**Driverless reach truck that can also be driven standing on it**

**Who and why**
- Warehouse operators who run their own trucks and pay for repairs. They want pallets moved at night without drivers, and a person able to step on and take over.

**Load and racking**
- 1,500 kg at 500 mm from the fork face.
- 1,200 x 800 pallets, entered from the 800 side, standing 100 mm apart on the floor and in racks.
- Top beam at 4.0 m, reached with full load within 20 s.
- Fork mounting to ISO 2328, class 2A.

**Building**
- Indoors, level concrete, steps up to 10 mm.
- Doors 2.8 m high.
- At most 1.4 m wide. Turning radius up to 2.0 m.
- At most 2,500 kg with battery, for the upper floor.

**Driving**
- At least 1 m/s driverless and 8 km/h by hand.
- Standing headroom of 1,880 mm (ISO 6055).

**Safety**
- Stops within 1 m from full driverless speed, laden.
- Detects a person lying in its path, 200 mm high, in both directions of travel.

**Running and repair**
- Six hours on a charge. Battery changed without a crane.
- The buyer's own fitters replace wearing parts and take up play with ordinary tools.

**Making**
- 100 a year. A middle-priced product: cost matters, but less than standstill.
- The maker builds welded steel machinery in small batches. It can't machine a whole truck frame after welding, and the volume won't pay for casting or moulding tools.

The designer's answer:

**What governs the design**

The worst case is 1,500 kg held out over a rack. The other hard limits are the 2.8 m door, the 100 mm between pallets, and a stop that works without a driver. Masses below are my estimates: 2,200 kg for the truck, of which 450 is battery and 220 carriage and forks.

**Getting a load past the legs**

1. *A mast that rolls out between two legs.* Legs that straddle the pallet would need floor on both sides of it, and 100 mm is too little. A scissor reach would put more weight and many pins at the load end. So the whole mast moves 500 mm in channels inside the legs. Reached out, the fork face is 32 mm past the legs' tips, so a pallet goes down to the floor. Drawn in, the load rides above the legs, its centre 177 mm past the load axle.

2. *Stability.* Reached out, the load acts 677 mm past the load axle, and the truck's centre lies about 686 mm behind it. 2,200 x 686 / (1,500 x 677) = 1.5. The battery stands between bulkhead and mast. Reached out, each load wheel carries about 1,675 kg of its 2,000. At the body's front it bends the leg upwards with 16.4 kN x 750 mm, and the mast's weight on the tracks works against that. Even without this relief, web and cheek alone, 25 x 230 mm, take it at 56 MPa.

**4 m of lift under a 2.8 m door**

3. *Three stages.* Each moving stage gives 1,500 mm and the carriage another 1,500, so the forks rise 4,500. One moving stage fewer would stop at 3,000. All six rails are one S355 channel, 120 x 45 x 15.

4. *Rams.* A central 70 mm ram lifts the carriage by chains, then two 45 mm rams lift the stages. The first needs 2 x 1,720 kg x 9.81 = 34 kN, or 88 bar. The pair needs (2 x 1,870 + 150) x 9.81 = 38 kN, or 120 bar. The carriage therefore always rises first, and the 145 bar relief leaves room for friction. A 16 ml pump at 2,000 rpm gives 32 l/min, so the forks rise at about 0.27 and then 0.33 m/s.

5. *Rollers.* The load's 14.7 kN hangs 664 mm ahead of the chains. Over the carriage rollers' 470 mm that puts about 10 kN on each outer one; they bear 65 kN static. Shim rings behind all 18 rollers of mast, carriage and reach set the side play and take up wear.

6. *Tilt and side shift.* The load turns the fork frame with 14.7 kN x 589 mm = 8.7 kN m. Two 40 mm cylinders, 420 mm below the pivot, give 15 kN m. The board slides 50 mm each way on the tilt shaft and an acetal pad, which carries about 25 kN on 350 x 50 mm, or 1.4 MPa.

**One driven wheel that keeps its grip**

7. *A rocker between drive wheel and caster.* A rigid drive wheel with a sprung caster would lose grip in a dip. Here levers on a cross shaft press on the caster's arm. Taken at the caster's swivel axis, the lever ratio is (265/71) x (55/195) = 1.05. The caster trails by 50 mm, so it carries 0.84 times the drive wheel's load forks first and 1.4 times tail first; a coil spring adds some to the drive wheel. With 2° each way, the two wheels can differ by at least 15 mm in height.

8. *Traction.* The 4.5 kW motor and 17.96:1 gearbox give 280 N m, or 1.7 kN at the 330 mm wheel. Rolling at 2 % of 3,700 kg takes 0.73 kN. 2,600 rpm gives 2.5 m/s.

9. *Steering.* If the drive wheel carried the whole empty rear, 13 kN, turning it on the spot would take about 0.6 x 13 kN x 144/4 mm = 280 N m. The drive is rated at 325. Its range of 78° and 102° adds up to 180°, so the truck can turn about the middle of its load axle.

**Stopping without a driver**

10. *Three sprung brakes.* The drive brake is set to 25 N m: x 17.96 / 0.165 m = 2.7 kN. Each load wheel adds 300 / 0.127 = 2.4 kN. Together 7.4 kN slows 3,700 kg at 2.0 m/s², which is 0.36 m from 1.2 m/s. Reached out, the rear wheels are light, so the truck creeps at 0.3 m/s.

11. *Seeing people.* A scanner outside each leg's tip looks along flank and path at 150 mm. The tail's scanner has its plane at 227 mm, so it is pitched 5° down, and two sonars watch the space next to the tail. Two channels cut brakes, valves and contactor, and the motors' torque separately, so a welded contactor leaves no drive.

**Driver, computer and door compete for height**

12. The cabinet and lidar stand on the overhead guard, clear of the mast's travel. The lidar's top is at 2,632 mm. That leaves about 1,630 mm of headroom under the guard's diagonal stay. Raising the guard by the missing 250 would put the lidar at 2,882, above the door. I keep the door. So the guard must rise by 250 mm, with lidar and roof scanner side by side on the cabinet's roof instead of stacked. The roof's shield, as tall as the aerials, would then block their view and has to go; what the two hide from each other is to be checked. The aerials are then highest, at 2,528 + 250 = 2,778 mm.

**Energy, hoses and leads**

13. The 48 V, 280 Ah battery rolls out sideways on six rollers.

14. Mast hoses pass over grooved pulleys and keep their length, like the chains. The reach loop hangs across the truck, its moving end clipped to a tray. Motor cables have slack for the suspension.

**Making**

- *Body and brackets:* mostly S235 plate, lasered, folded and welded. Mast, fork carriage, drive support and the legs' webs and cheeks are S355.
- *Rails:* sawn channel; the moving ones have roller stubs welded into bores.
- *Alignment:* the frame isn't machined after welding, so slotted shim packs line up the cross shaft's brackets and the reach cylinder's stays.
- *Pins, sheaves, gears:* turned. The ring gear and pinion are also hobbed.
- *Dash and helm covers:* 3 mm ABS, vacuum formed, so their sides slope.
- *Bought:* wheels, gearbox, motors, rams, chains, forks, battery, scanners and controllers.

**Assembly**

1. Weld and coat the frame. Fit the load wheels with their brakes.
2. Fit floor, pump and valves.
3. Build drive unit, rocker and caster on a bench, raise them from below, and shim the brackets.
4. Add tank, reach cylinder, power electrics and dash.
5. Bolt on guard, cabinet and sensors.
6. Nest the mast stages with rams, chains and carriage, roll the mast in, and pin the cylinder.
7. Roll in the battery, hang the door, fill, bleed and calibrate.

For service, chain adjusters draw in 30 mm, bushes press out, and forks slide off the board's ends once the backrest and the stop screws are off.

**Check against the brief**

- 1,500 kg at 500 mm: to be tested. The sums above hold, but stability and the leg tracks' wear have to be proved.
- Pallets: met for size and spacing. Forks at 225 mm from the middle enter the 800 side, and none of the truck stands beside the pallet. But an evenly loaded pallet, 1,200 mm long, has its centre at 600 mm, where the forks bear only 1,500 x 500 / 600 = 1,250 kg. The lift must stop at that weight unless the load's centre is known to lie within 500 mm.
- 4.0 m within 20 s: met for the lift, about 13 s; fork tops reach 4,579 mm. How far a full load may be reached out up there is to be tested.
- ISO 2328 class 2A: met.
- Door: met, 2,632 mm, and 2,778 with the guard raised.
- Width: met, 1,260 mm over the scanner guards.
- Turning radius: met, 1.74 m to the tail's scanner.
- Mass: 2,200 kg estimated; to be weighed.
- 10 mm steps: to be tested. The rear wheels can differ by 15 mm, but a laden truck has to roll over a step; it can't start against one.
- Speed: met, 1.2 m/s driverless and 9 km/h by hand.
- Headroom: **missed**, 1,630 against 1,880 mm. The driving place suits only a short or stooping driver.
- Stop within 1 m: to be tested. It takes 0.36 m with the mast down. With a raised load the drive wheel may go light, and the load wheels alone need 0.56 m. Reaction time comes on top. A light drive wheel is also the start of tipping, so the safety controller must hold the truck to 0.3 m/s while the mast is raised or reached out. It has a safety switch for the height, but still needs one for the reach.
- Lying person: to be tested. The tail's plane is above 200 mm for the first 0.35 m, where the sonars must serve. The space between the legs can be reached only through the side scanners' fields. The tail's scanner has to hang upside down like those two, its plane level at 150 mm, to see that first strip as well.
- Six hours: 10.8 kWh at 80 % discharge allows 1.8 kW on average; to be tested.
- Battery without a crane: met, given a roller table 332 mm high beside the truck.
- Own repairs: partly met. Chains and forks need only hand tools; rollers and bushes also need a hoist and a puller or press. Missed for the leg tracks, which are welded in. They have to be screwed to the leg webs; the screws are still to be sized.
- Cost: not costed.

The weakest spot is the leg track. A front reach roller presses on it with 19 kN, about 780 MPa of contact pressure on S355, so I expect wear and will test it early.

**Next**

The model below has none of these changes yet.

1. Redraw guard and tail scanner, and add the reach switch. Release waits for all three.
2. Set the limits for speed and load, and prove them in a tipping test. Release waits for these too.
3. Redraw the track joint. This holds up the series, not the first truck.

design.py (build123d, millimetres) builds the pieces and their assembly, and ends with product, the parts list, where each made piece names the folder of its shop programs. Its other words: bodies: what moves as one, the first standing still; joins: how the copies of a body hold; joints: a tree, each at 0 in the pose drawn; stops: copies that meet at the end of a range; loops: pins that close a linkage; couples: gears, screws, belts and cables; rolls: how it runs on the floor; springs: their two ends; cables: drawn only; order: each copy with the way it comes from, and how far; show: about six seconds of the product at work; along: threaded on before the wire is fixed; carries: the load of its use; yearly: how many are made in a year; spec: the ratings, loads, sizes and flows of such a product; drives: what moves each axis; tools: tool points with their payload. Part 1 of 6:

FILE: design.py
"""Driverless stand-on reach truck, 1.5 t. The tail is at y = 0, the forks point along +y."""

import math
from functools import cache

from build123d import *


UP, DOWN, LEFT, RIGHT, FORE, AFT = (0, 0, 1), (0, 0, -1), (-1, 0, 0), (1, 0, 0), (0, 1, 0), (0, -1, 0)
SIDES = (-1, 1)
CUT = Mode.SUBTRACT

# Screws: pitch, clearance hole, and the heads of ISO 4762, ISO 7380 and ISO 4017
PITCH = {3: 0.5, 4: 0.7, 5: 0.8, 6: 1, 8: 1.25, 10: 1.5, 12: 1.75, 16: 2, 20: 2.5}
CLEAR = {3: 3.4, 4: 4.5, 5: 5.5, 6: 6.6, 8: 9, 10: 11, 12: 13.5, 16: 17.5}
CAP_HEAD = {3: (5.5, 2.5), 4: (7, 3), 5: (8.5, 4), 6: (10, 5), 8: (13, 6), 10: (16, 8), 12: (18, 10), 16: (24, 14)}
BUTTON_HEAD = {5: (9.5, 2.75, 3), 6: (10.5, 3.3, 4), 8: (14, 4.4, 5), 10: (17.5, 5.5, 6)}
HEX_HEAD = {8: (13, 5.3), 10: (16, 6.4), 12: (18, 7.5), 16: (24, 10), 20: (30, 12.5)}
WASHER = {6: (6.4, 12, 1.6), 8: (8.4, 16, 1.6), 10: (10.5, 20, 2), 12: (13, 24, 2.5)}  # ISO 7089
LOCK_NUT = {5: (8, 4.7, 6.2), 6: (10, 5.2, 7), 16: (24, 14.8, 19.6)}  # ISO 7040: across flats, thread, height
CIRCLIP = {15: (14.3, 1), 16: (15.2, 1), 20: (19, 1.2), 25: (23.9, 1.2), 30: (28.6, 1.5)}  # DIN 471: groove, thickness
RUN = 0.06  # play of a running fit
GRIP = 0.02  # interference of a press fit
SHRINK = 0.06  # interference of a shrink fit
JIG = 0.24  # play of a pin in eyes that are welded on singly

# Body
HALF, WALL = 545, 8
INSIDE = HALF - WALL
CREASE, CHAMFER = 340, 30
CORNER_Y = (HALF - CREASE) * math.tan(math.radians(CHAMFER))
CORNER_R, CREASE_R = 72, 20
TAIL_END = 260
SKIRT_Z, FLOOR_Z = 50, 300
ENTRY, RIGHT_TOP, LEFT_TOP = 139, 1173, 1250  # the entry's edge is measured along the slanted corner
ARCH_TOP = 202
PORT_X, PORT_Z, PORT_SIZE = 100, 222, (102, 66)
BULK_Y, BULK_T, BULK_TOP = 560, 12, 1155
BAY_Y = BULK_Y + BULK_T
FRONT_Y, BODY_END, RIM_Z = 890, 900, 1120
BATTERY_Z, BATTERY_TOP, DECK_Z, DECK_T = 290, 880, 966, 6
BAY_MIDDLE, TRAY_W, TRAY_WALL, GUIDE_T = (BAY_Y + FRONT_Y) / 2, 296, 8, 8
BED_ROLLERS, BED_PITCH, BED_D, BED_L, BED_AXLE, BED_RAIL_T, BED_HALF = 6, 190, 40, 286, 12, 8, 515  # the battery's roller bed
BED_X = [BED_PITCH * (k - (BED_ROLLERS - 1) / 2) for k in range(BED_ROLLERS)]
BED_Z = BATTERY_Z + 2 + BED_D / 2
TRAY_Z = BED_Z + BED_D / 2
DIVIDER_X, DIVIDER_T = 47, 6
DUCT_X, DUCT_Y, DUCT_TOP = 421, 505, 943
FLOOR_T, LEDGE = 6, (20, 15, 380)
LEDGE_Z = FLOOR_Z - 2 * FLOOR_T
GATE_SCREWS = [(540, 490), (540, 262), (705, 262), (870, 262)]
KNEE_SIZE, KNEE_AT, KNEE_T = (334, 480), (229, 748), 8
KNEE_SCREWS = [(KNEE_AT[0] + i * 131, KNEE_AT[1] + j * 206) for i in SIDES for j in SIDES]
TAIL_BOLTS = [(s * 92, z) for s in SIDES for z in (82, 158)]
SONAR_Y = 36
PEDAL_AT, PEDAL_Z = (115, 460), FLOOR_Z - FLOOR_T
KEY_AT, HORN_AT = (330, 1050), (-370, 830)  # on the divider and on the bulkhead

# Door
DOOR_T, DOOR_EDGE, DOOR_Z = 3, 45, FLOOR_Z + 3
VENT_X, VENT_Z, VENT_PITCH, VENTS, VENT_SIZE, VENT_LEAN = -90, 647, 92.5, 5, (110, 36), -4
LATCH_AT, LATCH_SIZE, LATCH_DEPTH, LATCH_THROW = (-85, 970), (57, 114), 24, 12
KEEPER_X, KEEPER_SCREWS = -132, [(-132 + s * 24, 18) for s in SIDES]  # on the bay shelf
HINGE_D, HINGE_Z = 16, (450, 1050)
DOOR_GAP = 4
HINGE_AT = (-HALF - HINGE_D / 2, TAIL_END - DOOR_GAP / 2)  # the barrel lies over the gap

# Dash and helm
DASH_TOP, COVER_T, TRIM_GAP = 1235, 3, 0.2
DASH_SCREWS = [(97 + 187 * k, 1145) for k in range(3)]
DASH_POSTS = [(310, 640), (158, 825)]  # under the armrest and near the joystick
HELM_LEAN = 4
HELM = Pos(DIVIDER_X, 0, 1105) * Rot(0, HELM_LEAN, 0)
HELM_AT, HANDWHEEL_D = (-138, 250), 200
HELM_SCREWS = [(36 * math.cos(math.radians(a)), 36 * math.sin(math.radians(a))) for a in (90, 210, 330)]
HELM_SENSOR_SCREWS = [(s * 26, 0) for s in SIDES]
BAY_LOW, BAY_HIGH, BAY_POSTS = 58, 103, [(-460, 250), (-460, 470)]
POD_AT, POD_SIZE, HUMP_LEAN = (0, 670), (296, 176, 53), 28
NICHE_HALF, NICHE_Y, NICHE_Z, NICHE_LEAN = 72, -50, 11, 25  # the display stands in it
ARMREST_AT, ARMREST_H = (360, 700), 33
ARMREST_SIZE = (180, 250, ARMREST_H)
STOP_AT, JOYSTICK_AT, JOYSTICK_SCREWS = (-45, 45), (226, 740), [(0, s * 20) for s in SIDES]

# Legs
LEG_X, LEG_T, CHEEK_T, LEG_TOP, LEG_END, LEG_NOSE = 412, 15, 10, 280, 1795, 70
LOAD_Y, LOAD_D, LOAD_W, LOAD_AXLE = 1650, 254, 102, 40
LOAD_X = (LEG_X + LEG_T + HALF - CHEEK_T) / 2
LOAD_AT, AXLE_SCREWS = (LOAD_Y, LOAD_D / 2), [(s * 31, 0) for s in SIDES]
LOAD_BRAKE_L, LOAD_BRAKE_SCREWS = 44, [(i * 72, j * 22) for i in SIDES for j in SIDES]  # a brake lies in the outer side of each load wheel
TRACK_Z, STOP_Y, BUFFER_X, BUFFER_H = 150, 1755, 381, 20
TOE_Z, TOE_Y, TOE_OUT, TOE_T = (72, 200), (1470, 1700), 85, 6  # two tapered shelves guard the scanner beside each leg's tip; nothing stands ahead of the leg
BRAKE_PORT, TOE_PORT = (1592, 176), (1500, 180)  # in the cheek: the brake's lead comes out, and goes in again with the scanner's

# Drive unit
DRIVE_X, DRIVE_Y, WHEEL_D, WHEEL_W = -325, 240, 330, 144
DRIVE = Pos(DRIVE_X, DRIVE_Y, 0)
AXLE_Z = WHEEL_D / 2
BOX_TOP, GEAR_W, SLEW_Z, SLEW_W, SUPPORT_T = 415, 30, 448, 28, 25
SLEW_TOP, SLEW_SEAT, SLEW_SEAT_Y = SLEW_Z + SLEW_W, 0.3, 124  # the bearing's seat is ground after welding
SUPPORT_Z = SLEW_TOP - SLEW_SEAT
MOTOR_Z = SUPPORT_Z + SUPPORT_T
SLEW_BORE, SLEW_D, SLEW_INNER, SLEW_OUTER, SLEW_SCREWS = 115, 240, 139, 217, 12
SLEW_DOWELS, DOWEL_D, DOWEL_L = (SLEW_OUTER, 2, 120), 8, 24  # circle, count, first angle
MODULE, RING_TEETH, PINION_TEETH, TOOTH_SHIFT, BACKLASH = 3, 88, 15, 0.3, 0.2
MESH = MODULE * (RING_TEETH + PINION_TEETH) / 2
LAY_X, SPUR_RATIO, BEVEL_RATIO = -100, 3.55, 5.06
MOTOR_PILOT, STEER_PILOT, ENCODER_PILOT = 160, 60, 36
MOTOR_BOLTS, STEER_BOLTS, ENCODER_BOLTS, WHEEL_BOLTS = (256, 4, 45), (124, 3, 0), (72, 3, 90), (120, 6, 0)  # circle, count, first angle

# Suspension and caster
PIVOT_Y, PIVOT_Z, SHAFT_D, SWING = 505, 200, 50, 2
CHEEK_X, SUPPORT_CHEEK_T, BRACKET_T = 90, 20, 25
CASTER_X, CASTER_D, TRAIL, HUB_W = 290, 150, 50, 80
CASTER = Pos(CASTER_X, DRIVE_Y, 0)
ARM_Y, ARM_Z, NOSE, NOSE_PIN, LEVER_T = 435, 95, 55, 20, 20
LEVER_BLOCK, BLOCK_PLAY, BLOCK_TRAVEL, SHIM_T = (30, 26), 0.1, 4, 1  # a block is square: its side and its length
LEVER_ANGLE = math.degrees(math.atan2(PIVOT_Z - ARM_Z, PIVOT_Y - ARM_Y))
NOSE_AT = (ARM_Y + NOSE * math.cos(math.radians(LEVER_ANGLE)), ARM_Z + NOSE * math.sin(math.radians(LEVER_ANGLE)))
SHAFT_BRACKET_X = [DRIVE_X + s * (CHEEK_X + SUPPORT_CHEEK_T + 0.5 + BRACKET_T / 2) for s in SIDES]
CASTER_BRACKET_X = [CASTER_X + s * (HUB_W / 2 + 0.5 + BRACKET_T / 2) for s in SIDES]
BRACKET_Y, SHAFT_BRACKET_Z, CASTER_BRACKET_Z = BULK_Y - SHIM_T, (148, 252), (85, 148, 252)
BRACKET_SCREWS = [(x, z) for x in SHAFT_BRACKET_X for z in SHAFT_BRACKET_Z] + [(x, z) for x in CASTER_BRACKET_X for z in CASTER_BRACKET_Z]
SHAFT_X, SHAFT_L, GROUND_D = -462, 819, SHAFT_D - RUN
CASTER_SCREWS, CASTER_PLATE_Z = (110, 4, 45), 180
SPRING_AT, SPRING_D, SPRING_WIRE, SPRING_FITTED, SPRING_FREE, SEAT_T = (-470, 380), 70, 12, 140, 160, 8
SPRING_Z, SPRING_BRACKET_Z = MOTOR_Z + SEAT_T, 697

# Hydraulics
TANK_X, TANK_Y, TANK_Z, TANK_T = (-160, 39), (22, 155), (310, 900), 4  # 14 l; the rams take 8
TANK_STRAP_Z, TANK_SCREW_Y = (400, 820), (70, 125)
FILLER_AT, FILTER_AT, SUCTION_AT = (-105, 95), (-5, 95), (-75, 350)
BAFFLE_X, BAFFLE_H, RETURN_Z = -42, 150, 350  # the oil returns under its lowest level, and flows over the baffle to the pump
TANK_PLUGS = [(VENT_X + 5, z) for z in (VENT_Z, TANK_Z[0] + 25)]  # to take a sample, and to drain
TANK_PORT, SUCTION_PORT, PORT_PROUD = (22, 1.5, 30, 16), (33, 2, 42, 18), 4  # ISO 6149: thread, pitch, then the boss's spigot and length
PUMP_AT, PUMP_SHELF_Z, PUMP_MOUNTS, MOUNT_H = (-75, 435), 560, (210, 3, 30), 30
VALVE_AT, VALVE_SCREWS = (-220, 985), [(i * 98, j * 40) for i in SIDES for j in SIDES]
REACH, REACH_Z, REACH_PIN_Y, REACH_PINS = 500, 101, 60, 710
FOOT_SCREWS, FOOT_T = [(i * 52, REACH_Z + j * 24) for i in SIDES for j in SIDES], 20
STAY_X, STAY_T, STAY_SHIM = 60, 20, 3  # the stays end short of the bulkhead, and shims of 0 to 6 fill the gap
STAY_SCREW_Z = (REACH_Z - 17, REACH_Z + 17)
STAY_SCREWS = [(s * (STAY_X + STAY_T / 2), z) for s in SIDES for z in STAY_SCREW_Z]

# Mast
MAST_Y, MAST_HALF, MAST_Z, OUTER_TOP, STAGE_TOP = 1000, 346, 70, 2150, 2190
RAIL_DEPTH, RAIL_LEG, RAIL_T, WEB_T = 120, 45, 15, 15
RAIL_GAP = RAIL_DEPTH - 2 * RAIL_T
STAGE_STEP_X, STAGE_STEP_Y = 51, 20
MIDDLE_X = MAST_HALF - RAIL_T - STAGE_STEP_X  # inner face of the web
INNER_X = MIDDLE_X - STAGE_STEP_X
CARRIAGE_X = INNER_X - STAGE_STEP_X
OUTER_Y = MAST_Y + RAIL_DEPTH / 2  # middle of the track
MIDDLE_Y = OUTER_Y + STAGE_STEP_Y
INNER_Y = MIDDLE_Y + STAGE_STEP_Y
FLANGE_IN = RAIL_LEG - RAIL_T  # how far a flange stands in from its web
TIE_HALF, TIE_Y = INNER_X - FLANGE_IN, INNER_Y - RAIL_DEPTH / 2
ROLLER_D, ROLLER_W, ROLLER_BORE, SIDE_ROLLER, STUB_PILOT, STUB_COLLAR, STUB_SEAT = 89.5, 28, 35, 2, 30, 3.5, 22
ROLLER_SHIM = 2  # shims of 0 to 4 behind each roller set its side play to 0.5, and take up wear
STAGE_ROLLERS, CARRIAGE_ROLLERS, REACH_ROLLERS = (130, 590), (130, 365, 600), (637, 1190)
MAIN_LIFT, FREE_LIFT = 1500, 750  # strokes of the rams
BEAM_Y, SEAT_Z = 802, 120
YOKE_HALF, YOKE_Y, YOKE_END, YOKE_Z, YOKE_T = 391, 904, 1090, 1810, 40
STRAP_L, STRAP_T = 43, 8  # a strap closes each of the yoke's notches for the hoses
CABLE_TIES, CABLE_TIE_HOLE = [(s * 118, YOKE_Y + 12) for s in SIDES], 6.5
RAM_X, RAM_Y, RAM_TOP, HEAD_TIE_T = 305, 958, 1850, 25
RAM_TUBE, RAM_BORE, RAM_ROD = 55, 45, 40  # the pair has 83 % of the free-lift ram's area, so the free lift always goes first
CHAIN_R, CHAIN_D, SHEAVE_D, SHEAVE_W, SHEAVE_BORE = 47.5, 15, 98, 30, 30  # leaf chain BL544, pitch 15.875
CHAIN_X, SHEAVE_Y, SHEAVE_Z, LUG_X, LUG_T = 209, 970, 2130, 21, 10
ANCHOR_STUD, ADJUSTER_STUD, TAKE_UP, ADJUSTER_NUT = 48, 140, 45, (16, 24, 14.8)  # an adjuster draws its chain in by 30, or lets it out by 20
LIFT_HOSE, TWIN_HOSE, FLAT_CABLE = 15, 9, 4.5  # their thickness; they may be flexed to radii of 51, 30 and 45
PULLEY_TREAD, PULLEY_W, PULLEY_GROOVES, PULLEY_RIM, PULLEY_PIN = 130, 44, (19, 16), 10, 20  # each hose has a groove of its own
HEAD_PULLEY_TREAD, HEAD_PULLEY_W, HEAD_PULLEY_GROOVES = 90, 56, (18.5, 11.5, 18.5)
HANGER_X, PULLEY_Y, PULLEY_Z = CHAIN_X + LUG_X - LUG_T / 2, 936, 2038
PULLEY_X, RISER_Y = HANGER_X + LUG_T + 0.5 + PULLEY_W / 2, 922
LOOP_X, LOOP_Y, LOOP_Z, LOOP_PITCH = 215, 880, (262, 244), 18  # the loop that takes up the reach
FREE_Y, FREE_Z, FREE_TOP, HEAD_Z, HEAD_AXLE_Z, HEAD_TOP, FREE_CHAIN_X = 1115, 415, 1310, 1325, 1422, 1469, 97
HEAD_SIZE, HEAD_CHEEK_T, HEAD_BORE, GUARD_LOW = (87, 65, 35), 15, 40, 1350
INNER_TIES, CLIP_Z, HOOD_Z = (290, 1130, 2090), 1245, 1494
MAIN_ANCHOR_Y, FREE_ANCHOR_Y = SHEAVE_Y + CHAIN_R, TIE_Y + RAIL_T + 20  # both stand 20 clear of ties and rails, for a socket on their nuts
HEIGHT_ENCODER_AT, HEIGHT_SWITCH_AT, REACH_ENCODER_AT = (-PULLEY_X, 1790), (-336, 1790), (160, 200)
FORK_ENCODER_AT, FORK_WIRE_X, REACH_PORTS = (1162, 235), 322, [(880, 240), (1134, 262)]  # on the right reach side
SENSOR_SIZE, FLAG_X, FLAG_GAP, HEAD_TIE_Y = (70, 28, 24), -318, 4, 900
TAB_SCREWS = [(s * 14, 0) for s in SIDES]

# Carriage and forks
CROSS_Y, CROSS_T, ANCHOR_Z = 1172, 20, 320
TILT_Y, TILT_Z, TILT_BAR_Z, TILT_X, TILT = 1238, 600, 180, 150, (-3, 5)
ARM_X, ARM_T, TILT_EYE = CARRIAGE_X + WEB_T + 0.5, 20, 84
TILT_BAR_D, TILT_EYE_W, ARM_END = 30, 20, ARM_X + ARM_T + 0.5
TILT_BLOCK, END_WASHER = (40, ARM_X + ARM_T - TILT_X - TILT_EYE_W / 2 - 0.5), (CLEAR[10], 60, 6)
GUIDE_Z, PAD_SCREWS = 245, (-120, 120)
BOARD_Y, BOARD_T, BOARD_HALF, BOARD_Z = 1272, 20, 305, 120
BOARD_H, LIP, LIP_ANGLE, HOOK_DEEP, NOTCH, FORK_DROP = 407, 16, 20, 13, (16, 13), 76  # ISO 2328 class 2 A
BOARD_TOP, BOARD_LUG_X = BOARD_Z + BOARD_H, 100
SHIFT, SHIFT_Z, SHIFT_PINS, SHIFT_LUG = 50, 380, 280, 30
SHIFT_X, SHIFT_Y = SHIFT_LUG - ARM_X, BOARD_Y - SHIFT_LUG
FORK_L, FORK_W, FORK_T, FORK_Z = 1070, 100, 35, BOARD_Z - FORK_DROP
FORK_X, NARROW_X, END_STOP_X = 225, 175, 292  # both settings enter a Euro pallet
FORK_FACE, FORK_TOP, FORK_PLAY, FORK_PIN = BOARD_Y + BOARD_T + FORK_T, BOARD_TOP + 22, 0.5, (24, 15.5)  # the pin's thread and nose
FORK_PIN_Y = BOARD_Y + BOARD_T - LIP / 2
BACKREST_Z, BACKREST_T, BACKREST_R, BACKREST_POST, BACKREST_FOOT, BACKREST_SHIM = (660, 1190), 8, 15, (10, 65), 230, 2  # its posts stand on edge at the board's ends
BACKREST_HALF, BACKREST_Y = BOARD_HALF + BACKREST_SHIM, FORK_FACE - BACKREST_POST[1]
BACKREST_BOLTS = [(BOARD_Y + BOARD_T / 2, z) for z in (250, 370, 490)]
CAMERA_Z, CAMERA_SCREWS = 325, (-30, 30)
SHIFT_SENSOR_AT, TILT_SENSOR_AT = (-40, 435), (50, 435)

# Overhead guard
POST_X, TUBE_W, TUBE_H, TUBE_T, TUBE_R, PAD_T = 495, 60, 75, 6, 9, 12
POST_Y, POST_Z = BODY_END + PAD_T + TUBE_H / 2, 750
POST_OUT = POST_X + TUBE_W / 2
ROOF_Y, ROOF_Z, ROOF_LEAN, ROOF_R, POST_R = 80, 2015, 5, 100, 150
ROOF = Pos(0, ROOF_Y, ROOF_Z) * Rot(-ROOF_LEAN, 0, 0)
ROOF_L = (POST_Y - ROOF_Y) / math.cos(math.radians(ROOF_LEAN))
BAR_Y, BAR_Z, BAR_SIZE, BAR_T = 825, 1950, 50, 4
SLATS, SLAT_PITCH, SLAT_T = 9, 97, 8
POST_BOLTS = [(432, z) for z in (790, 900, 1070)]
WORK_LAMP_X, INDICATOR_Z, STATION_Z, LAMP_PAD_T = 424, 1608, 1394, 10
STATION_SCREWS, BUTTON_Z, STATION_STOP_Z = (-96, 96), (66, 20, -28), -69
BEACON_AT, BEACON_T = (-468, 40), 8
SCREEN_AT, SCREEN_SIZE = (315, 1685), (246, 204, 42)
VESA = [(i * 37.5, j * 37.5) for i in SIDES for j in SIDES]  # VESA 75, M4

# Cabinet
BOX_HALF, BOX_Y, BOX_BACK, BOX_Z, BOX_ROOF, BOX_T, FRAME_T, WINDOW_T = 365, 70, 330, 2057, 2390, 3, 6, 4
WINDOW_SCREWS = [(x, z) for x in (-352, 0, 352) for z in (BOX_Z + 16, BOX_ROOF - 16)]
BOX_SCREWS = [(s * 240, y) for s in SIDES for y in (150, 290)]
BOX_PORTS, PORT_SLOT = [(s * 319, 245) for s in SIDES], (100, 44)
COMPUTER_AT, SUPPLY_AT, TRUNK_AT, LOGIC_AT, TERMINALS_AT, RELAY_AT = (228, 2233), (-83, 2316), (-35, 2245), (-270, 2192), (-135, 2152), (-10, 2137)
UNIT_SCREWS = {COMPUTER_AT: (80, 60), SUPPLY_AT: (80, 0), TRUNK_AT: (100, 0), LOGIC_AT: (0, 70), TERMINALS_AT: (0, 35), RELAY_AT: (0, 22)}
BACK_SCREWS = [(x + s * dx, z + s * dz) for (x, z), (dx, dz) in UNIT_SCREWS.items() for s in SIDES]
PEDESTAL_HALF, PEDESTAL_Y, PEDESTAL_TOP, LIDAR_Z, LIDAR_Y = 85, (106, 246), 2466, 2560, 184
PEDESTAL_LUG = (11, 12)  # wide, and proud of the top
PEDESTAL_SCREWS = [(s * 60, y) for s in SIDES for y in (88, 264)]
SCANNER_Y, TAIL_SCANNER_Y, TAIL_TOP = 145, -42, 177
TAIL_T, TAIL_PITCH = 10, 5  # the tail's scanner looks down: its plane is under 200 from 0.35 m behind the truck, and at 150 at 0.9 m
FIELD_SCANNER, FIELD_PLUG = (80, 38, 42), (16, 30, 19)  # its side, and the heights of base and hood; its plug's depth, side and height. It scans 50 from its foot
FIELD_PLUG_X = (FIELD_SCANNER[0] + FIELD_PLUG[0]) / 2
TOE_SCANNER = (FIELD_SCANNER[0] / 2 + 2, LEG_END - FIELD_SCANNER[0] / 2 - 2)  # it hangs outside the cheek, and sees flank and way ahead at a height of 150
SCANNER_SCREWS, LIDAR_SCREWS = (-20, 20), (-38, 38)
AERIAL_AT, LIDAR_PORT = [(s * 220, 200) for s in SIDES], (-168, 150)

# Power deck
SINK_H, INVERTER_AT, INVERTER_SIZE = 33, [(-410, 735), (-195, 735)], (200, 230)
SINK_BASE, FINS, FIN_PITCH, FIN_GAP = 8, 16, 10, 7.5
FAN_AT, FAN_SIZE, FAN_T = [(x, DECK_Z + 42) for x in (-366, -195)], 80, 25
FAN_SCREWS = [(i * 35.75, j * 35.75) for i in SIDES for j in SIDES]
STEER_DRIVER_AT, CONTACTOR_AT, FUSE_AT, CONVERTER_AT = (-15, 760), (110, 680), (110, 810), (230, 770)
STEER_FUSE_AT, CONVERTER_FUSE_AT = (-45, 628), (190, 628)
DECK_UNITS = {STEER_DRIVER_AT: (110, 170, 55), CONTACTOR_AT: (70, 110, 95), FUSE_AT: (50, 110, 35), CONVERTER_AT: (100, 180, 60), STEER_FUSE_AT: (50, 70, 25), CONVERTER_FUSE_AT: (50, 70, 25)}
DECK_SCREWS = [(x + s * (w / 2 - 12), y + s * (d / 2 - 8)) for (x, y), (w, d, _) in DECK_UNITS.items() for s in SIDES]
INVERTER_HOLES = [(i * 90, j * 105) for i in SIDES for j in SIDES]
INVERTER_SCREWS = [(x + u, y + v) for x, y in INVERTER_AT for u, v in INVERTER_HOLES]
PCB_AT, PCB_SIZE, PCB_T, PCB_POST = (412, 765), (210, 180), 1.6, 15
PCB_HOLES = [(i * 99, j * 84) for i in (-1, 0, 1) for j in (-1, 0, 1)]
HEADERS = {  # one plug for each lead
    "inlet": (-80, 74), "cabinet": (-90, 26), "relays": (15, 74), "safety": (47, 74), "computer": (82, 74),
    "tail scanner": (28, 52), "left scanner": (55, 52), "carriage": (82, 52), "right scanner": (28, 34), "mast": (55, 34), "pedal": (82, 34),
    "stop": (28, 16), "key": (55, 16), "sonars": (82, 16), "controllers": (28, -18), "helm": (55, -18), "display": (82, -18),
    "joystick": (28, -36), "reach": (55, -36), "load": (82, -36), "valves": (-74, -76), "brake": (-53, -76), "contactor": (-13, -76), "horn": (16, -76), "fans": (34, -76),
    "left brake": (-41, -76), "right brake": (-28, -76), "torque off": (5, 52), "speed": (28, -1), "angle": (55, -1), "motion": (82, -1),
}
CONNECTOR_AT, CONNECTOR_SIZE, CONNECTOR_SCREWS = (358, 630), (108, 70, 33), [(-78, s * 14) for s in SIDES]  # each half; it hangs under the deck
BATTERY_PORT, HARNESS_PORTS, SERVICE_PORT = (30, 612), [(s * 378, 1078) for s in SIDES], (230, 1085)


# ---------------------------------------------------------------- sketching and placing


def run_of(corners, closed):
    """Lines and arcs through corners; a corner (u, v, r) is rounded."""
    points, ends, arcs = [Vector(*c[:2]) for c in corners], [], []
    for k, (corner, p) in enumerate(zip(corners, points)):
        if len(corner) < 3 or not corner[2]:
            ends.append((p, p))
            arcs.append([])
            continue
        a, b = (points[k - 1] - p).normalized(), (points[(k + 1) % len(points)] - p).normalized()
        half = math.radians(a.get_angle(b)) / 2
        back, middle = corner[2] / math.tan(half), corner[2] / math.sin(half) - corner[2]
        ends.append((p + a * back, p + b * back))
        arcs.append([Edge.make_three_point_arc(p + a * back, p + (a + b).normalized() * middle, p + b * back)])
    edges = []
    for k in range(len(points) - (not closed)):
        start, end = ends[k][1], ends[(k + 1) % len(points)][0]
        edges += arcs[k] + ([Edge.make_line(start, end)] if (end - start).length > 1e-6 else [])
    return edges


def outline(*corners, mode=Mode.ADD):
    add(Face(Wire(run_of(corners, True))), mode=mode)


def symmetric(*corners, mode=Mode.ADD):
    """An outline from its right half."""
    outline(*corners, *((-c[0], *c[1:]) for c in reversed(corners)), mode=mode)


def span(u0, u1, v0, v1, r=0, mode=Mode.ADD):
    outline((u0, v0, r), (u1, v0, r), (u1, v1, r), (u0, v1, r), mode=mode)


def strip(t, *corners):
    """The section of a bent sheet. It lies left of the corners; (u, v, r) is a bend of inside radius r."""
    points = [Vector(*c[:2]) for c in corners]
    ways = [(b - a).normalized() for a, b in zip(points, points[1:])]
    near, far = [], []
    for corner, p, a, b in zip(corners, points, [ways[0], *ways], [*ways, ways[-1]]):
        q = p + Vector(-a.Y - b.Y, a.X + b.X) * (t / (1 + a.dot(b)))
        radii = (0, 0) if len(corner) < 3 else (corner[2] + t, corner[2]) if a.cross(b).Z > 0 else (corner[2], corner[2] + t)
        near.append((p.X, p.Y, radii[0]))
        far.append((q.X, q.Y, radii[1]))
    outline(*near, *reversed(far))


def holes(d, *points):
    with Locations(*points):
        Circle(d / 2, mode=CUT)


def disc(d, *points):
    with Locations(*points):
        Circle(d / 2)


def circle_of(d, count, first=0, at=(0, 0)):
    turns = [math.radians(first + 360 * k / count) for k in range(count)]
    return [(at[0] + d / 2 * math.cos(a), at[1] + d / 2 * math.sin(a)) for a in turns]


def about(at, points):
    return [(at[0] + u, at[1] + v) for u, v in points]


def facing(way, *points):
    """Places whose z points along way."""
    return [Location(Plane(p, x_dir=(0, 1, 0) if way[0] else (1, 0, 0), z_dir=way)) for p in points]


def pair(x, t):
    """Left and right places of a plate that runs from x to x + t."""
    return [Pos(-x - t, 0, 0), Pos(x, 0, 0)]


def boss(d, length, way, *points, mode=Mode.ADD):
    with Locations(*facing(way, *points)):
        Cylinder(d / 2, length, align=(Align.CENTER, Align.CENTER, Align.MIN), mode=mode)


def bore(d, depth, way, *points):
    boss(d, depth, way, *points, mode=CUT)


def tapped(d, depth, way, *points):
    """A blind thread, with its core hole and the drill's point."""
    core, deep = round(d - PITCH[d], 1), depth + 2 * PITCH[d]
    bore(d, depth, way, *points)
    bore(core, deep, way, *points)
    with Locations(*facing(way, *(Vector(p) + Vector(way) * deep for p in points))):
        Cone(core / 2, 0, 0.3 * core, align=(Align.CENTER, Align.CENTER, Align.MIN), mode=CUT)


def block(x0, x1, y0, y1, z0, z1, mode=Mode.ADD):
    with Locations((x0, y0, z0)):
        Box(x1 - x0, y1 - y0, z1 - z0, align=Align.MIN, mode=mode)


def hexagon(across):
    RegularPolygon(across / 2, 6, major_radius=False)


def teeth(count, shift):
    """The outline of an involute spur gear of 20 degrees, a tooth on +x."""
    pitch, angle = MODULE * count / 2, math.radians(20)
    base, tip, root = pitch * math.cos(angle), pitch + MODULE * (1 + shift), pitch - MODULE * (1.25 - shift)
    involute = lambda r: math.sqrt(max(r * r / base / base - 1, 0)) - math.acos(min(base / r, 1))
    half = lambda r: (math.pi / 2 + 2 * shift * math.tan(angle) - BACKLASH / MODULE) / count + involute(pitch) - involute(r)
    polar = lambda r, a: Vector(r * math.cos(a), r * math.sin(a))
    foot, edges = max(base, root), []
    for k in range(count):
        a, step = 2 * math.pi * k / count, 2 * math.pi / count
        for s in SIDES:
            edges.append(Edge.make_three_point_arc(*(polar(r, a + s * half(r)) for r in (foot, (foot + tip) / 2, tip))))
            if foot > root:
                edges.append(Edge.make_line(polar(root, a + s * half(foot)), polar(foot, a + s * half(foot))))
        edges.append(Edge.make_three_point_arc(polar(tip, a - half(tip)), polar(tip, a), polar(tip, a + half(tip))))
        edges.append(Edge.make_three_point_arc(polar(root, a + half(foot)), polar(root, a + step / 2), polar(root, a + step - half(foot))))
    add(Face(Wire(edges)))


def slant(side):
    """The plane of a slanted corner of the tail: u from the crease outward, v up."""
    along = Vector(side * math.cos(math.radians(CHAMFER)), math.sin(math.radians(CHAMFER)))
    return Plane((side * CREASE, 0, 0), x_dir=along, z_dir=along.cross(Vector(UP)))


# ---------------------------------------------------------------- frame


def make_tail_plate():
    with BuildPart() as tail:
        with BuildSketch(Plane.XY.offset(SKIRT_Z)):
            corner, crease = CORNER_R - WALL, CREASE_R - WALL
            strip(WALL, (-HALF, TAIL_END), (-HALF, CORNER_Y, corner), (-CREASE, 0, crease), (CREASE, 0, crease), (HALF, CORNER_Y, corner), (HALF, TAIL_END))
        extrude(amount=RIGHT_TOP - SKIRT_Z)
        with BuildSketch(slant(1)):  # doorway and entry
            outline((-2 * HALF, FLOOR_Z), (ENTRY, FLOOR_Z, 25), (ENTRY, RIGHT_TOP, 15), (ENTRY + 20, RIGHT_TOP), (ENTRY + 20, LEFT_TOP), (-2 * HALF, LEFT_TOP))
        extrude(amount=2 * HALF, both=True, mode=CUT)
        with BuildSketch(slant(-1)):  # wheel arch
            outline((-20, SKIRT_Z), (134, SKIRT_Z), (114, ARCH_TOP, 25), (-20, ARCH_TOP))
        extrude(amount=25, both=True, mode=CUT)
        with BuildSketch(Plane.XZ):
            outline((-CREASE, SKIRT_Z), (-187, SKIRT_Z), (-212, ARCH_TOP, 35), (-CREASE, ARCH_TOP))
            with Locations(*((s * PORT_X, PORT_Z) for s in SIDES)):
                SlotOverall(*PORT_SIZE)
            disc(8, *TAIL_BOLTS)
            disc(CLEAR[10], *FOOT_SCREWS)
        extrude(amount=-2 * WALL, mode=CUT)
    return tail.part


def side_plate(top):
    with BuildPart() as side:
        with BuildSketch(Plane.YZ):
            outline((TAIL_END, SKIRT_Z), (BODY_END, SKIRT_Z), (BODY_END, RIM_Z), (BULK_Y - 7, RIM_Z), (BULK_Y - 7, top, 20), (TAIL_END, top))
            span(BAY_Y + 4, FRONT_Y - 6, BATTERY_Z, DECK_Z - 16, 2, CUT)  # the battery slides out here
            holes(8, *GATE_SCREWS)
        extrude(amount=WALL)
    return side.part


def make_left_side():
    return side_plate(LEFT_TOP)


def make_right_side():
    return side_plate(RIGHT_TOP)


def make_bulkhead():
    with BuildPart() as wall:
        with BuildSketch(Plane.XZ):
            symmetric((INSIDE, SKIRT_Z), (INSIDE, RIM_Z), (505, RIM_Z), (505, BULK_TOP, 8))
            holes(84, (0, REACH_Z + 5))  # reach cylinder
            span(-175, -35, 226, 272, 15, CUT)  # hoses
            span(-510, -370, 985, 1110, 25, CUT)  # motor cables and cooling air
            span(-280, -10, 1045, 1110, 18, CUT)
            holes(CLEAR[12], *BRACKET_SCREWS)
            holes(CLEAR[10], *STAY_SCREWS)
            holes(10, *KNEE_SCREWS)
            holes(8, HORN_AT, *about(VALVE_AT, VALVE_SCREWS), *((s * BUFFER_X, TRACK_Z) for s in SIDES))
            holes(6, *DASH_SCREWS)
            holes(5, *about(REACH_ENCODER_AT, TAB_SCREWS))
        extrude(amount=-BULK_T)
    return wall.part


def make_battery_floor():
    with BuildPart() as floor:
        with BuildSketch():
            span(-INSIDE, INSIDE, BAY_Y, FRONT_Y)
        extrude(amount=BATTERY_Z - LEG_TOP)
    return floor.part


def make_roller_rail():  # the rollers' axles drop into its slots
    with BuildPart() as rail:
        with BuildSketch(Plane.XZ):
            span(-BED_HALF, BED_HALF, BATTERY_Z, TRAY_Z - 4)
            for x in BED_X:
                span(x - BED_AXLE / 2 - 0.15, x + BED_AXLE / 2 + 0.15, BED_Z - BED_AXLE / 2, TRAY_Z, 2, CUT)
        extrude(amount=BED_RAIL_T / 2, both=True)
    return rail.part


def make_battery_guide():
    with BuildPart() as guide:
        with BuildSketch(Plane.YZ):
            Rectangle(GUIDE_T, 40)
        extrude(amount=BED_HALF, both=True)
    return guide.part


def make_front_plate():
    with BuildPart() as plate:
        with BuildSketch(Plane.XZ):
            span(-INSIDE, INSIDE, LEG_TOP, RIM_Z)
            holes(12, *((s * x, z) for s in SIDES for x, z in POST_BOLTS))
            holes(56, *HARNESS_PORTS)  # harness to the guard
            with Locations(*FAN_AT):  # the fans draw their air here
                with GridLocations(21, 0, 3, 1):
                    SlotOverall(64, 11, rotation=90, mode=CUT)
            holes(4, *(screw for fan in FAN_AT for screw in about(fan, FAN_SCREWS)))
        extrude(amount=FRONT_Y - BODY_END)
    return plate.part


def make_deck():
    with BuildPart() as deck:
        with BuildSketch():
            span(-INSIDE, INSIDE, BAY_Y, FRONT_Y)
            holes(56, BATTERY_PORT)
            holes(6, *INVERTER_SCREWS, *DECK_SCREWS, *about(CONNECTOR_AT, CONNECTOR_SCREWS))
            holes(3, *about(PCB_AT, PCB_HOLES))
        extrude(amount=DECK_T)
    return deck.part


def make_divider():
    with BuildPart() as divider:
        with BuildSketch(Plane.YZ):
            outline((WALL, 270), (BULK_Y, 270), (BULK_Y, RIM_Z - 5), (BULK_Y - 10, RIM_Z - 5), (BULK_Y - 10, 1160, 10), (WALL, 1160, 10))
            holes(CLEAR[6], *((y, z) for y in TANK_SCREW_Y for z in TANK_STRAP_Z))
            holes(16, SERVICE_PORT)
            holes(22.5, KEY_AT)  # IEC 60947-5-1, 22 mm
        extrude(amount=DIVIDER_T)
    return divider.part


def make_floor_ledge():
    with BuildPart() as ledge:
        with BuildSketch():
            Rectangle(*LEDGE[:2])
        extrude(amount=LEDGE[2])
    return ledge.part


def make_tail_ledge():
    with BuildPart() as ledge:
        with BuildSketch():
            start, crease = DIVIDER_X + DIVIDER_T + 8, CREASE - WALL * math.tan(math.radians(CHAMFER / 2))
            end = Vector(crease, WALL) + slant(1).x_dir * 150
            strip(LEDGE[0], (start, WALL), (crease, WALL, 5), (end.X, end.Y))
        extrude(amount=-LEDGE[1])
    return ledge.part


def make_dash_post():
    with BuildPart() as post:
        high = DASH_TOP - COVER_T - BUFFER_H - DECK_Z
        boss(16, high, UP, (0, 0))
        tapped(8, 14, DOWN, (0, 0, high))
    return post.part


def make_corner_duct():
    with BuildPart() as duct:
        with BuildSketch():
            strip(2, (DUCT_X, BULK_Y), (DUCT_X, DUCT_Y, 3), (INSIDE, DUCT_Y))
        extrude(amount=DUCT_TOP - LEDGE_Z)
    return duct.part


def make_sonar_bar():
    with BuildPart() as bar:
        with BuildSketch(Plane.XY.offset(PORT_Z - 42)):
            strip(3, (-165, WALL), (-165, SONAR_Y, 3), (165, SONAR_Y, 3), (165, WALL))
        extrude(amount=84)
        bore(32.5, 3, FORE, *((s * PORT_X, SONAR_Y, PORT_Z) for s in SIDES))
        bore(16, 3, FORE, (0, SONAR_Y, PORT_Z))
    return bar.part


def make_pump_shelf():
    with BuildPart() as shelf:
        with BuildSketch():
            outline((DIVIDER_X, 305), (DIVIDER_X, BULK_Y), (-18, BULK_Y), (-18, 520, 10), (-138, 520, 10), (-138, BULK_Y), (-185, BULK_Y), (-195, 500, 30), (-195, 410, 30), (-105, 305, 30))
            holes(125, PUMP_AT)
            holes(24, (27, PUMP_AT[1]))  # pressure hose
            holes(8, *circle_of(*PUMP_MOUNTS, PUMP_AT))
        extrude(amount=10)
    return shelf.part


def make_spring_bracket():
    with BuildPart() as bracket:
        with BuildSketch():
            x, y = SPRING_AT
            outline((-INSIDE, y - 70), (x + 35, y - 35, 25), (x + 35, y + 35, 25), (-INSIDE, y + 70))
            holes(20, SPRING_AT)
        extrude(amount=20)
    return bracket.part


def make_bay_shelf():
    with BuildPart() as shelf:
        with BuildSketch():  # the rear right corner is cut back for the swing of the door's flange
            outline((0, 38), (-12, 38, 3), (-26, 4), (-385, 4), (-585, 120, 62), (-585, BULK_Y - 10), (0, BULK_Y - 10))
            holes(34, HELM_AT)
            holes(6, *about(HELM_AT, HELM_SCREWS), *BAY_POSTS)
            holes(4, *about(HELM_AT, HELM_SENSOR_SCREWS))
            holes(5, *KEEPER_SCREWS)
            span(KEEPER_X - 11, KEEPER_X + 11, 0, 38, 3, CUT)  # the door's bolt rises through this notch
        extrude(amount=-6)
    return shelf.part


def leg_plate(start, t):
    with BuildPart() as plate:
        with BuildSketch(Plane.YZ):
            outline((start, SKIRT_Z), (LEG_END, SKIRT_Z, 15), (LEG_END, LEG_TOP - LEG_NOSE), (LEG_END - LEG_NOSE, LEG_TOP, 14), (start, LEG_TOP))
            holes(LOAD_AXLE + 0.3, LOAD_AT)
        extrude(amount=t)
    return plate.part


def make_leg_web():
    with BuildPart() as web:
        add(leg_plate(BAY_Y, LEG_T))
        block(0, LEG_T, BAY_Y, BAY_Y + 30, LEG_TOP - 20, LEG_TOP, CUT)  # the leads of scanner and brake pass here
    return web.part


def make_leg_cheek():
    with BuildPart() as cheek:
        add(leg_plate(BODY_END, CHEEK_T))
        with BuildSketch(Plane.YZ):
            disc(8, *about(LOAD_AT, AXLE_SCREWS))
            disc(CLEAR[8], *about(LOAD_AT, LOAD_BRAKE_SCREWS))
            disc(16, BRAKE_PORT, TOE_PORT)
        extrude(amount=CHEEK_T, mode=CUT)
    return cheek.part


def make_leg_cover():
    with BuildPart() as cover:
        with BuildSketch(Plane.YZ):
            strip(WALL, (BODY_END, LEG_TOP), (LEG_END - LEG_NOSE, LEG_TOP, 12), (LEG_END - 6, LEG_TOP - LEG_NOSE + 6))
        extrude(amount=HALF - LEG_X)
    return cover.part


def make_toe_guard():
    with BuildPart() as guard:
        with BuildSketch():
            outline((0, TOE_Y[0]), (28, TOE_Y[0] + 20, 10), (TOE_OUT, TOE_Y[1], 30), (TOE_OUT, LEG_END, 6), (0, LEG_END))
            holes(CLEAR[5], *about(TOE_SCANNER, [(0, y) for y in SCANNER_SCREWS]))
        extrude(amount=TOE_T / 2, both=True)
    return guard.part


def channel_section():
    symmetric((RAIL_DEPTH / 2, 0), (RAIL_DEPTH / 2, RAIL_LEG), (RAIL_GAP / 2, RAIL_LEG), (RAIL_GAP / 2, RAIL_T))


def make_leg_track():
    with BuildPart() as track:
        with BuildSketch():
            channel_section()
        extrude(amount=LEG_END - 5 - BAY_Y)
        bore(10, RAIL_T, FORE, *((s * 25, 0, STOP_Y + 12.5 - BAY_Y) for s in SIDES))
    return track.part


def make_leg_tie():
    with BuildPart() as tie:
        with BuildSketch():
            span(-LEG_X, LEG_X, BAY_Y, BODY_END - 10)
            span(-130, 130, 700, 840, 30, CUT)  # reaches the cylinder's pin
        extrude(amount=12)
    return tie.part


def make_track_stop():
    with BuildPart() as stop:
        with BuildSketch():
            span(-16, 16, -42, 42, 3)
            holes(8, (0, 0))
        extrude(amount=25)
        bore(CLEAR[10], 32, RIGHT, *((-16, s * 25, 12.5) for s in SIDES))
    return stop.part


def make_load_axle():
    with BuildPart() as axle:
        with BuildSketch(Plane.XZ):
            r, end = (LOAD_AXLE - RUN) / 2, LEG_X + 1 - HALF
            outline((0, end), (r - 1, end), (r, end + 1), (r, 0), (39, 0), (39, 5), (38, 6), (0, 6))
        revolve(axis=Axis.Z)
        bore(CLEAR[8], 6, UP, *AXLE_SCREWS)
    return axle.part


# ---------------------------------------------------------------- covers


def make_door():
    with BuildPart() as door:
        with BuildSketch(Plane.XY.offset(DOOR_Z)):
            strip(DOOR_T, (-HALF, TAIL_END - DOOR_GAP), (-HALF, CORNER_Y, CORNER_R - DOOR_T), (-CREASE, 0, 8), (DOOR_EDGE, 0, 4), (DOOR_EDGE, 30))
        extrude(amount=LEFT_TOP - DOOR_Z)
        with BuildSketch(Plane.XZ):
            outline((-325, LEFT_TOP + 10), (-325, LEFT_TOP), (-308, LEFT_TOP, 30), (-262, 1195, 40), (25, 1170), (60, 1170), (60, LEFT_TOP + 10))
            with Locations((VENT_X, VENT_Z)):
                with GridLocations(0, VENT_PITCH, 1, VENTS):
                    Ellipse(VENT_SIZE[0] / 2, VENT_SIZE[1] / 2, rotation=VENT_LEAN)
            with Locations((LATCH_AT[0], LATCH_AT[1] - 1)):
                RectangleRounded(LATCH_SIZE[0] - 7, LATCH_SIZE[1] - 5, 3)
        extrude(amount=-40, mode=CUT)
    return door.part


def make_latch_clamp():
    with BuildPart() as clamp:
        with BuildSketch():
            strip(2, (-29, DOOR_T), (-29, LATCH_DEPTH + 0.5, 2), (29, LATCH_DEPTH + 0.5, 2), (29, DOOR_T))
        extrude(amount=15, both=True)
        bore(CLEAR[6], 2, FORE, (0, LATCH_DEPTH + 0.5, 0))
    return clamp.part


def make_latch_keeper():
    with BuildPart() as keeper:
        with BuildSketch():
            span(KEEPER_X - 34, KEEPER_X + 34, 10.5, 25.5, 2)
            holes(CLEAR[5], *KEEPER_SCREWS)
        extrude(amount=4)
    return keeper.part


def floor_outline():
    left, edge = DIVIDER_X + DIVIDER_T + 1, INSIDE - 1
    outline((left, WALL + 1), (CREASE - 3, WALL + 1, 12), (edge, CORNER_Y + 6, 63), (edge, DUCT_Y - 1), (DUCT_X - 1, DUCT_Y - 1), (DUCT_X - 1, BULK_Y - 1), (left, BULK_Y - 1))


def make_floor_plate():
    with BuildPart() as floor:
        with BuildSketch():
            floor_outline()
            holes(CLEAR[6], *about(PEDAL_AT, [(0, s * 40) for s in SIDES]))
            holes(12, PEDAL_AT)
        extrude(amount=FLOOR_T)
    return floor.part

def make_floor_mat():
    with BuildPart() as mat:
        with BuildSketch():
            floor_outline()
            with Locations(PEDAL_AT):
                RectangleRounded(78, 140, 4, mode=CUT)
        extrude(amount=FLOOR_T)
    return mat.part


def make_knee_panel():
    with BuildPart() as panel:
        with BuildSketch(Plane.XZ):
            with Locations(KNEE_AT):
                RectangleRounded(*KNEE_SIZE, 14)
            holes(CLEAR[10], *KNEE_SCREWS)
        extrude(amount=KNEE_T)
    return panel.part


def make_data_plate():
    with BuildPart() as plate:
        with BuildSketch():
            RectangleRounded(240, 80, 3)
        extrude(amount=1)
    return plate.part


def make_number_plate():
    with BuildPart() as plate:
        with BuildSketch():
            RectangleRounded(82, 22, 2)
        extrude(amount=1)
    return plate.part


def make_battery_gate():
    with BuildPart() as gate:
        with BuildSketch(Plane.YZ):
            outline((520, 245, 10), (BODY_END - 5, 245, 10), (BODY_END - 5, 440, 30), (760, 520, 60), (520, 520, 10))
            with Locations((670, 460)):
                SlotOverall(130, 36, mode=CUT)
            holes(CLEAR[8], *GATE_SCREWS)
        extrude(amount=4)
    return gate.part


def make_side_pad():
    with BuildPart() as pad:
        with BuildSketch():
            RectangleRounded(78, 330, 12)
        extrude(amount=332)
    return pad.part


@cache
def dash_form(wall=0):
    """The dash as a solid, wall smaller all round; it runs on below its rim."""
    with BuildPart() as form:
        for z, side, rear, front in ((RIM_Z - 40, -2.8, -3.7, -2.8), (DASH_TOP, 8, 4.5, 8)):
            with BuildSketch(Plane.XY.offset(z - wall * (z > RIM_Z))):
                span(side + wall - HALF + 1, HALF - 1 - side - wall, BULK_Y - COVER_T - 0.6 + rear + wall, BODY_END - 1 - front - wall)
        loft(ruled=True)
        fillet([e for e in form.edges() if e.center().Z > RIM_Z], 16 - wall)
    return form.part


def make_dash():
    with BuildPart() as dash:
        add(dash_form())
        add(dash_form(COVER_T), mode=CUT)
        split(bisect_by=Plane.XY.offset(RIM_Z + TRIM_GAP))
        bore(CLEAR[6], 10, FORE, *((x, BULK_Y - 5, z) for x, z in DASH_SCREWS))
        bore(CLEAR[4], 10, DOWN, *((x, y, DASH_TOP) for x, y in about(JOYSTICK_AT, JOYSTICK_SCREWS)))
        bore(20, 10, DOWN, (*POD_AT, DASH_TOP), (*JOYSTICK_AT, DASH_TOP))
        bore(45, 10, DOWN, (*about(ARMREST_AT, [STOP_AT])[0], DASH_TOP))
    return dash.part


@cache
def bay_form(wall=0):
    """The cover of the drive bay as a solid, wall smaller all round; it runs on below its rim."""
    with BuildPart() as form:
        with BuildSketch(Plane.XY.offset(-40)):
            outline((-3.5, BULK_Y - 9), (-585, BULK_Y - 9), (-585, 156), (-553, 101), (-384, 3), (-32, 3), (-3.5, 47))
        extrude(amount=BAY_HIGH + 40, taper=4)
        with BuildSketch(Plane.XZ):
            outline((-352, BAY_HIGH), (-275, BAY_LOW), (0, BAY_LOW), (0, BAY_HIGH + 5), (-352, BAY_HIGH + 5))
        extrude(amount=-BULK_Y, mode=CUT)
        if wall:
            offset(amount=-wall, kind=Kind.INTERSECTION)
        fillet([e for e in form.edges() if e.center().Z > 0], 12 - wall)
    return form.part


def make_bay_cover():
    with BuildPart() as cover:
        add(bay_form())
        add(bay_form(COVER_T), mode=CUT)
        split(bisect_by=Plane.XY.offset(TRIM_GAP))
        bore(25, 10, DOWN, (*HELM_AT, BAY_LOW))
        bore(CLEAR[6], 10, DOWN, *((x, y, BAY_HIGH) for x, y in BAY_POSTS))
    return cover.part


POD_FACE = Plane((0, NICHE_Y + 19 * math.tan(math.radians(NICHE_LEAN)), NICHE_Z + 19), x_dir=RIGHT, z_dir=(0, -math.cos(math.radians(NICHE_LEAN)), math.sin(math.radians(NICHE_LEAN))))


def hump(wide, deep, high, corner, crown, wall):
    """A formed hump as a solid, wall smaller all round; it runs on below its rim."""
    grow = 10 * math.tan(math.radians(HUMP_LEAN)) - wall / math.cos(math.radians(HUMP_LEAN))
    with BuildPart() as form:
        with BuildSketch(Plane.XY.offset(-10)):
            RectangleRounded(wide + 2 * grow, deep + 2 * grow, corner + grow)
        extrude(amount=high + 10 - wall, taper=HUMP_LEAN)
        fillet(form.edges().group_by(Axis.Z)[-1], crown - wall)
    return form.part


@cache
def pod_form(wall=0):
    grow = wall * math.tan(math.radians(45 - NICHE_LEAN / 2))
    with BuildPart() as niche:
        with BuildSketch(Plane.XY.offset(NICHE_Z - wall)):
            span(-NICHE_HALF - grow, NICHE_HALF + grow, -POD_SIZE[1], NICHE_Y + grow, 12 + grow)
        extrude(amount=POD_SIZE[2], taper=-NICHE_LEAN)
        fillet(niche.edges().group_by(Axis.Z)[0], 3 + wall)
    with BuildPart() as form:
        add(hump(*POD_SIZE, 75, 45, wall))
        add(niche.part, mode=CUT)
        fillet(form.edges(Select.NEW), 6 - wall)
    return form.part


def make_display_pod():
    with BuildPart() as pod:
        add(pod_form())
        add(pod_form(COVER_T), mode=CUT)
        split(bisect_by=Plane.XY)
        bore(10, 5, tuple(-POD_FACE.z_dir), POD_FACE.origin)
    return pod.part


@cache
def armrest_form(wall=0):
    return hump(*ARMREST_SIZE, 43, 12, wall)


def make_armrest():
    with BuildPart() as rest:
        add(armrest_form())
        add(armrest_form(COVER_T), mode=CUT)
        split(bisect_by=Plane.XY)
        bore(22.5, COVER_T, DOWN, (*STOP_AT, ARMREST_H))  # IEC 60947-5-1, 22 mm
    return rest.part


def make_tail_bracket():
    with BuildPart() as bracket:
        with BuildSketch(Plane.XZ):
            symmetric((69, 146, 8), (69, 55, 4), (111, 55, 8), (111, TAIL_TOP, 10))
            holes(CLEAR[8], *TAIL_BOLTS)
        extrude(amount=TAIL_T)
    return bracket.part


def cradle(half, high, deep, lip=0):
    with BuildPart() as tray:
        with BuildSketch(Plane.XZ):
            wing = [(half, high, 3), (half - lip, high)] if lip else [(half, high)]
            strip(BOX_T, *((-c[0], *c[1:]) for c in reversed(wing)), (-half, 0, 3), (half, 0, 3), *wing)
        extrude(amount=deep / 2, both=True)
        bore(CLEAR[5], BOX_T, UP, *((x, 0) for x in SCANNER_SCREWS))
    return tray.part


def make_tail_cradle():
    return cradle(62, 26, -2 * TAIL_SCANNER_Y)


# ---------------------------------------------------------------- helm


def make_helm_housing():  # seats for two bearings 6002
    with BuildPart() as housing:
        with BuildSketch(Plane.XZ):
            seat = (32 - GRIP) / 2
            outline((seat + 0.5, 0), (44, 0), (44, 8), (25, 8), (25, 44), (24, 45), (seat + 0.5, 45), (seat, 44.5), (seat, 36), (14, 36), (14, 9), (seat, 9), (seat, 0.5))
        revolve(axis=Axis.Z)
        bore(CLEAR[6], 8, UP, *HELM_SCREWS)
    return housing.part


def make_helm_shaft():
    with BuildPart() as shaft:
        with BuildSketch(Plane.XZ):
            groove = CIRCLIP[15][0] / 2
            outline((0, -8), (7, -8), (7.5, -7.5), (7.5, -1.1), (groove, -1.1), (groove, 0), (7.5, 0), (7.5, 45), (9.5, 45), (9.5, 62), (7.5, 62), (7.5, 91.5), (7, 92), (0, 92))
        revolve(axis=Axis.Z)
        bore(5, 20, RIGHT, (-10, 0, 72))
    return shaft.part


# ---------------------------------------------------------------- drive support, steering gears, caster


def make_support_plate():
    with BuildPart() as plate:
        with BuildSketch():
            front = BULK_Y - DRIVE_Y - (MOTOR_Z - PIVOT_Z) * math.sin(math.radians(SWING))  # it meets the bulkhead at full swing
            outline((-150, -62, 40), (-62, -150, 40), (62, -150, 40), (146, -72, 40), (234, -66, 50), (234, 58, 50), (125, 115, 30), (125, front, 5), (-125, front, 5), (-125, 200, 15), (-190, 185, 35), (-190, 95, 35), (-150, 62, 20))
            holes(MOTOR_PILOT, (0, 0))
            holes(STEER_PILOT, (MESH, 0))
            holes(ENCODER_PILOT, (0, MESH))
            holes(12, *circle_of(*MOTOR_BOLTS))
            holes(8, *circle_of(SLEW_OUTER, SLEW_SCREWS, 15), *circle_of(*STEER_BOLTS, (MESH, 0)))
            holes(5, *circle_of(*ENCODER_BOLTS, (0, MESH)))
        extrude(amount=SUPPORT_T)
        block(-2 * MESH, 2 * MESH, -2 * MESH, SLEW_SEAT_Y, 0, SLEW_SEAT, CUT)
        bore(DOWEL_D, SUPPORT_T, UP, *circle_of(*SLEW_DOWELS))  # the dowels centre the slewing bearing on the motor's pilot
    return plate.part


def make_support_cheek():
    with BuildPart() as cheek:
        with BuildSketch(Plane.YZ):
            heel = BULK_Y - (PIVOT_Z - 70) * math.sin(math.radians(SWING))  # it meets the bulkhead at full droop
            outline((370, SUPPORT_Z), (370, 460), (425, 415, 30), (440, 170, 60), (510, 70, 20), (heel, 70), (heel, 100), (546, 130), (546, SUPPORT_Z))
            holes(SHAFT_D + 0.3, (PIVOT_Y, PIVOT_Z))
        extrude(amount=SUPPORT_CHEEK_T)
    return cheek.part


def make_cross_shaft():
    with BuildPart() as shaft:
        boss(GROUND_D, SHAFT_L, RIGHT, (0, 0, 0))
        bore(16, SHAFT_D, DOWN, (CASTER_X - SHAFT_X, 0, SHAFT_D / 2))
    return shaft.part
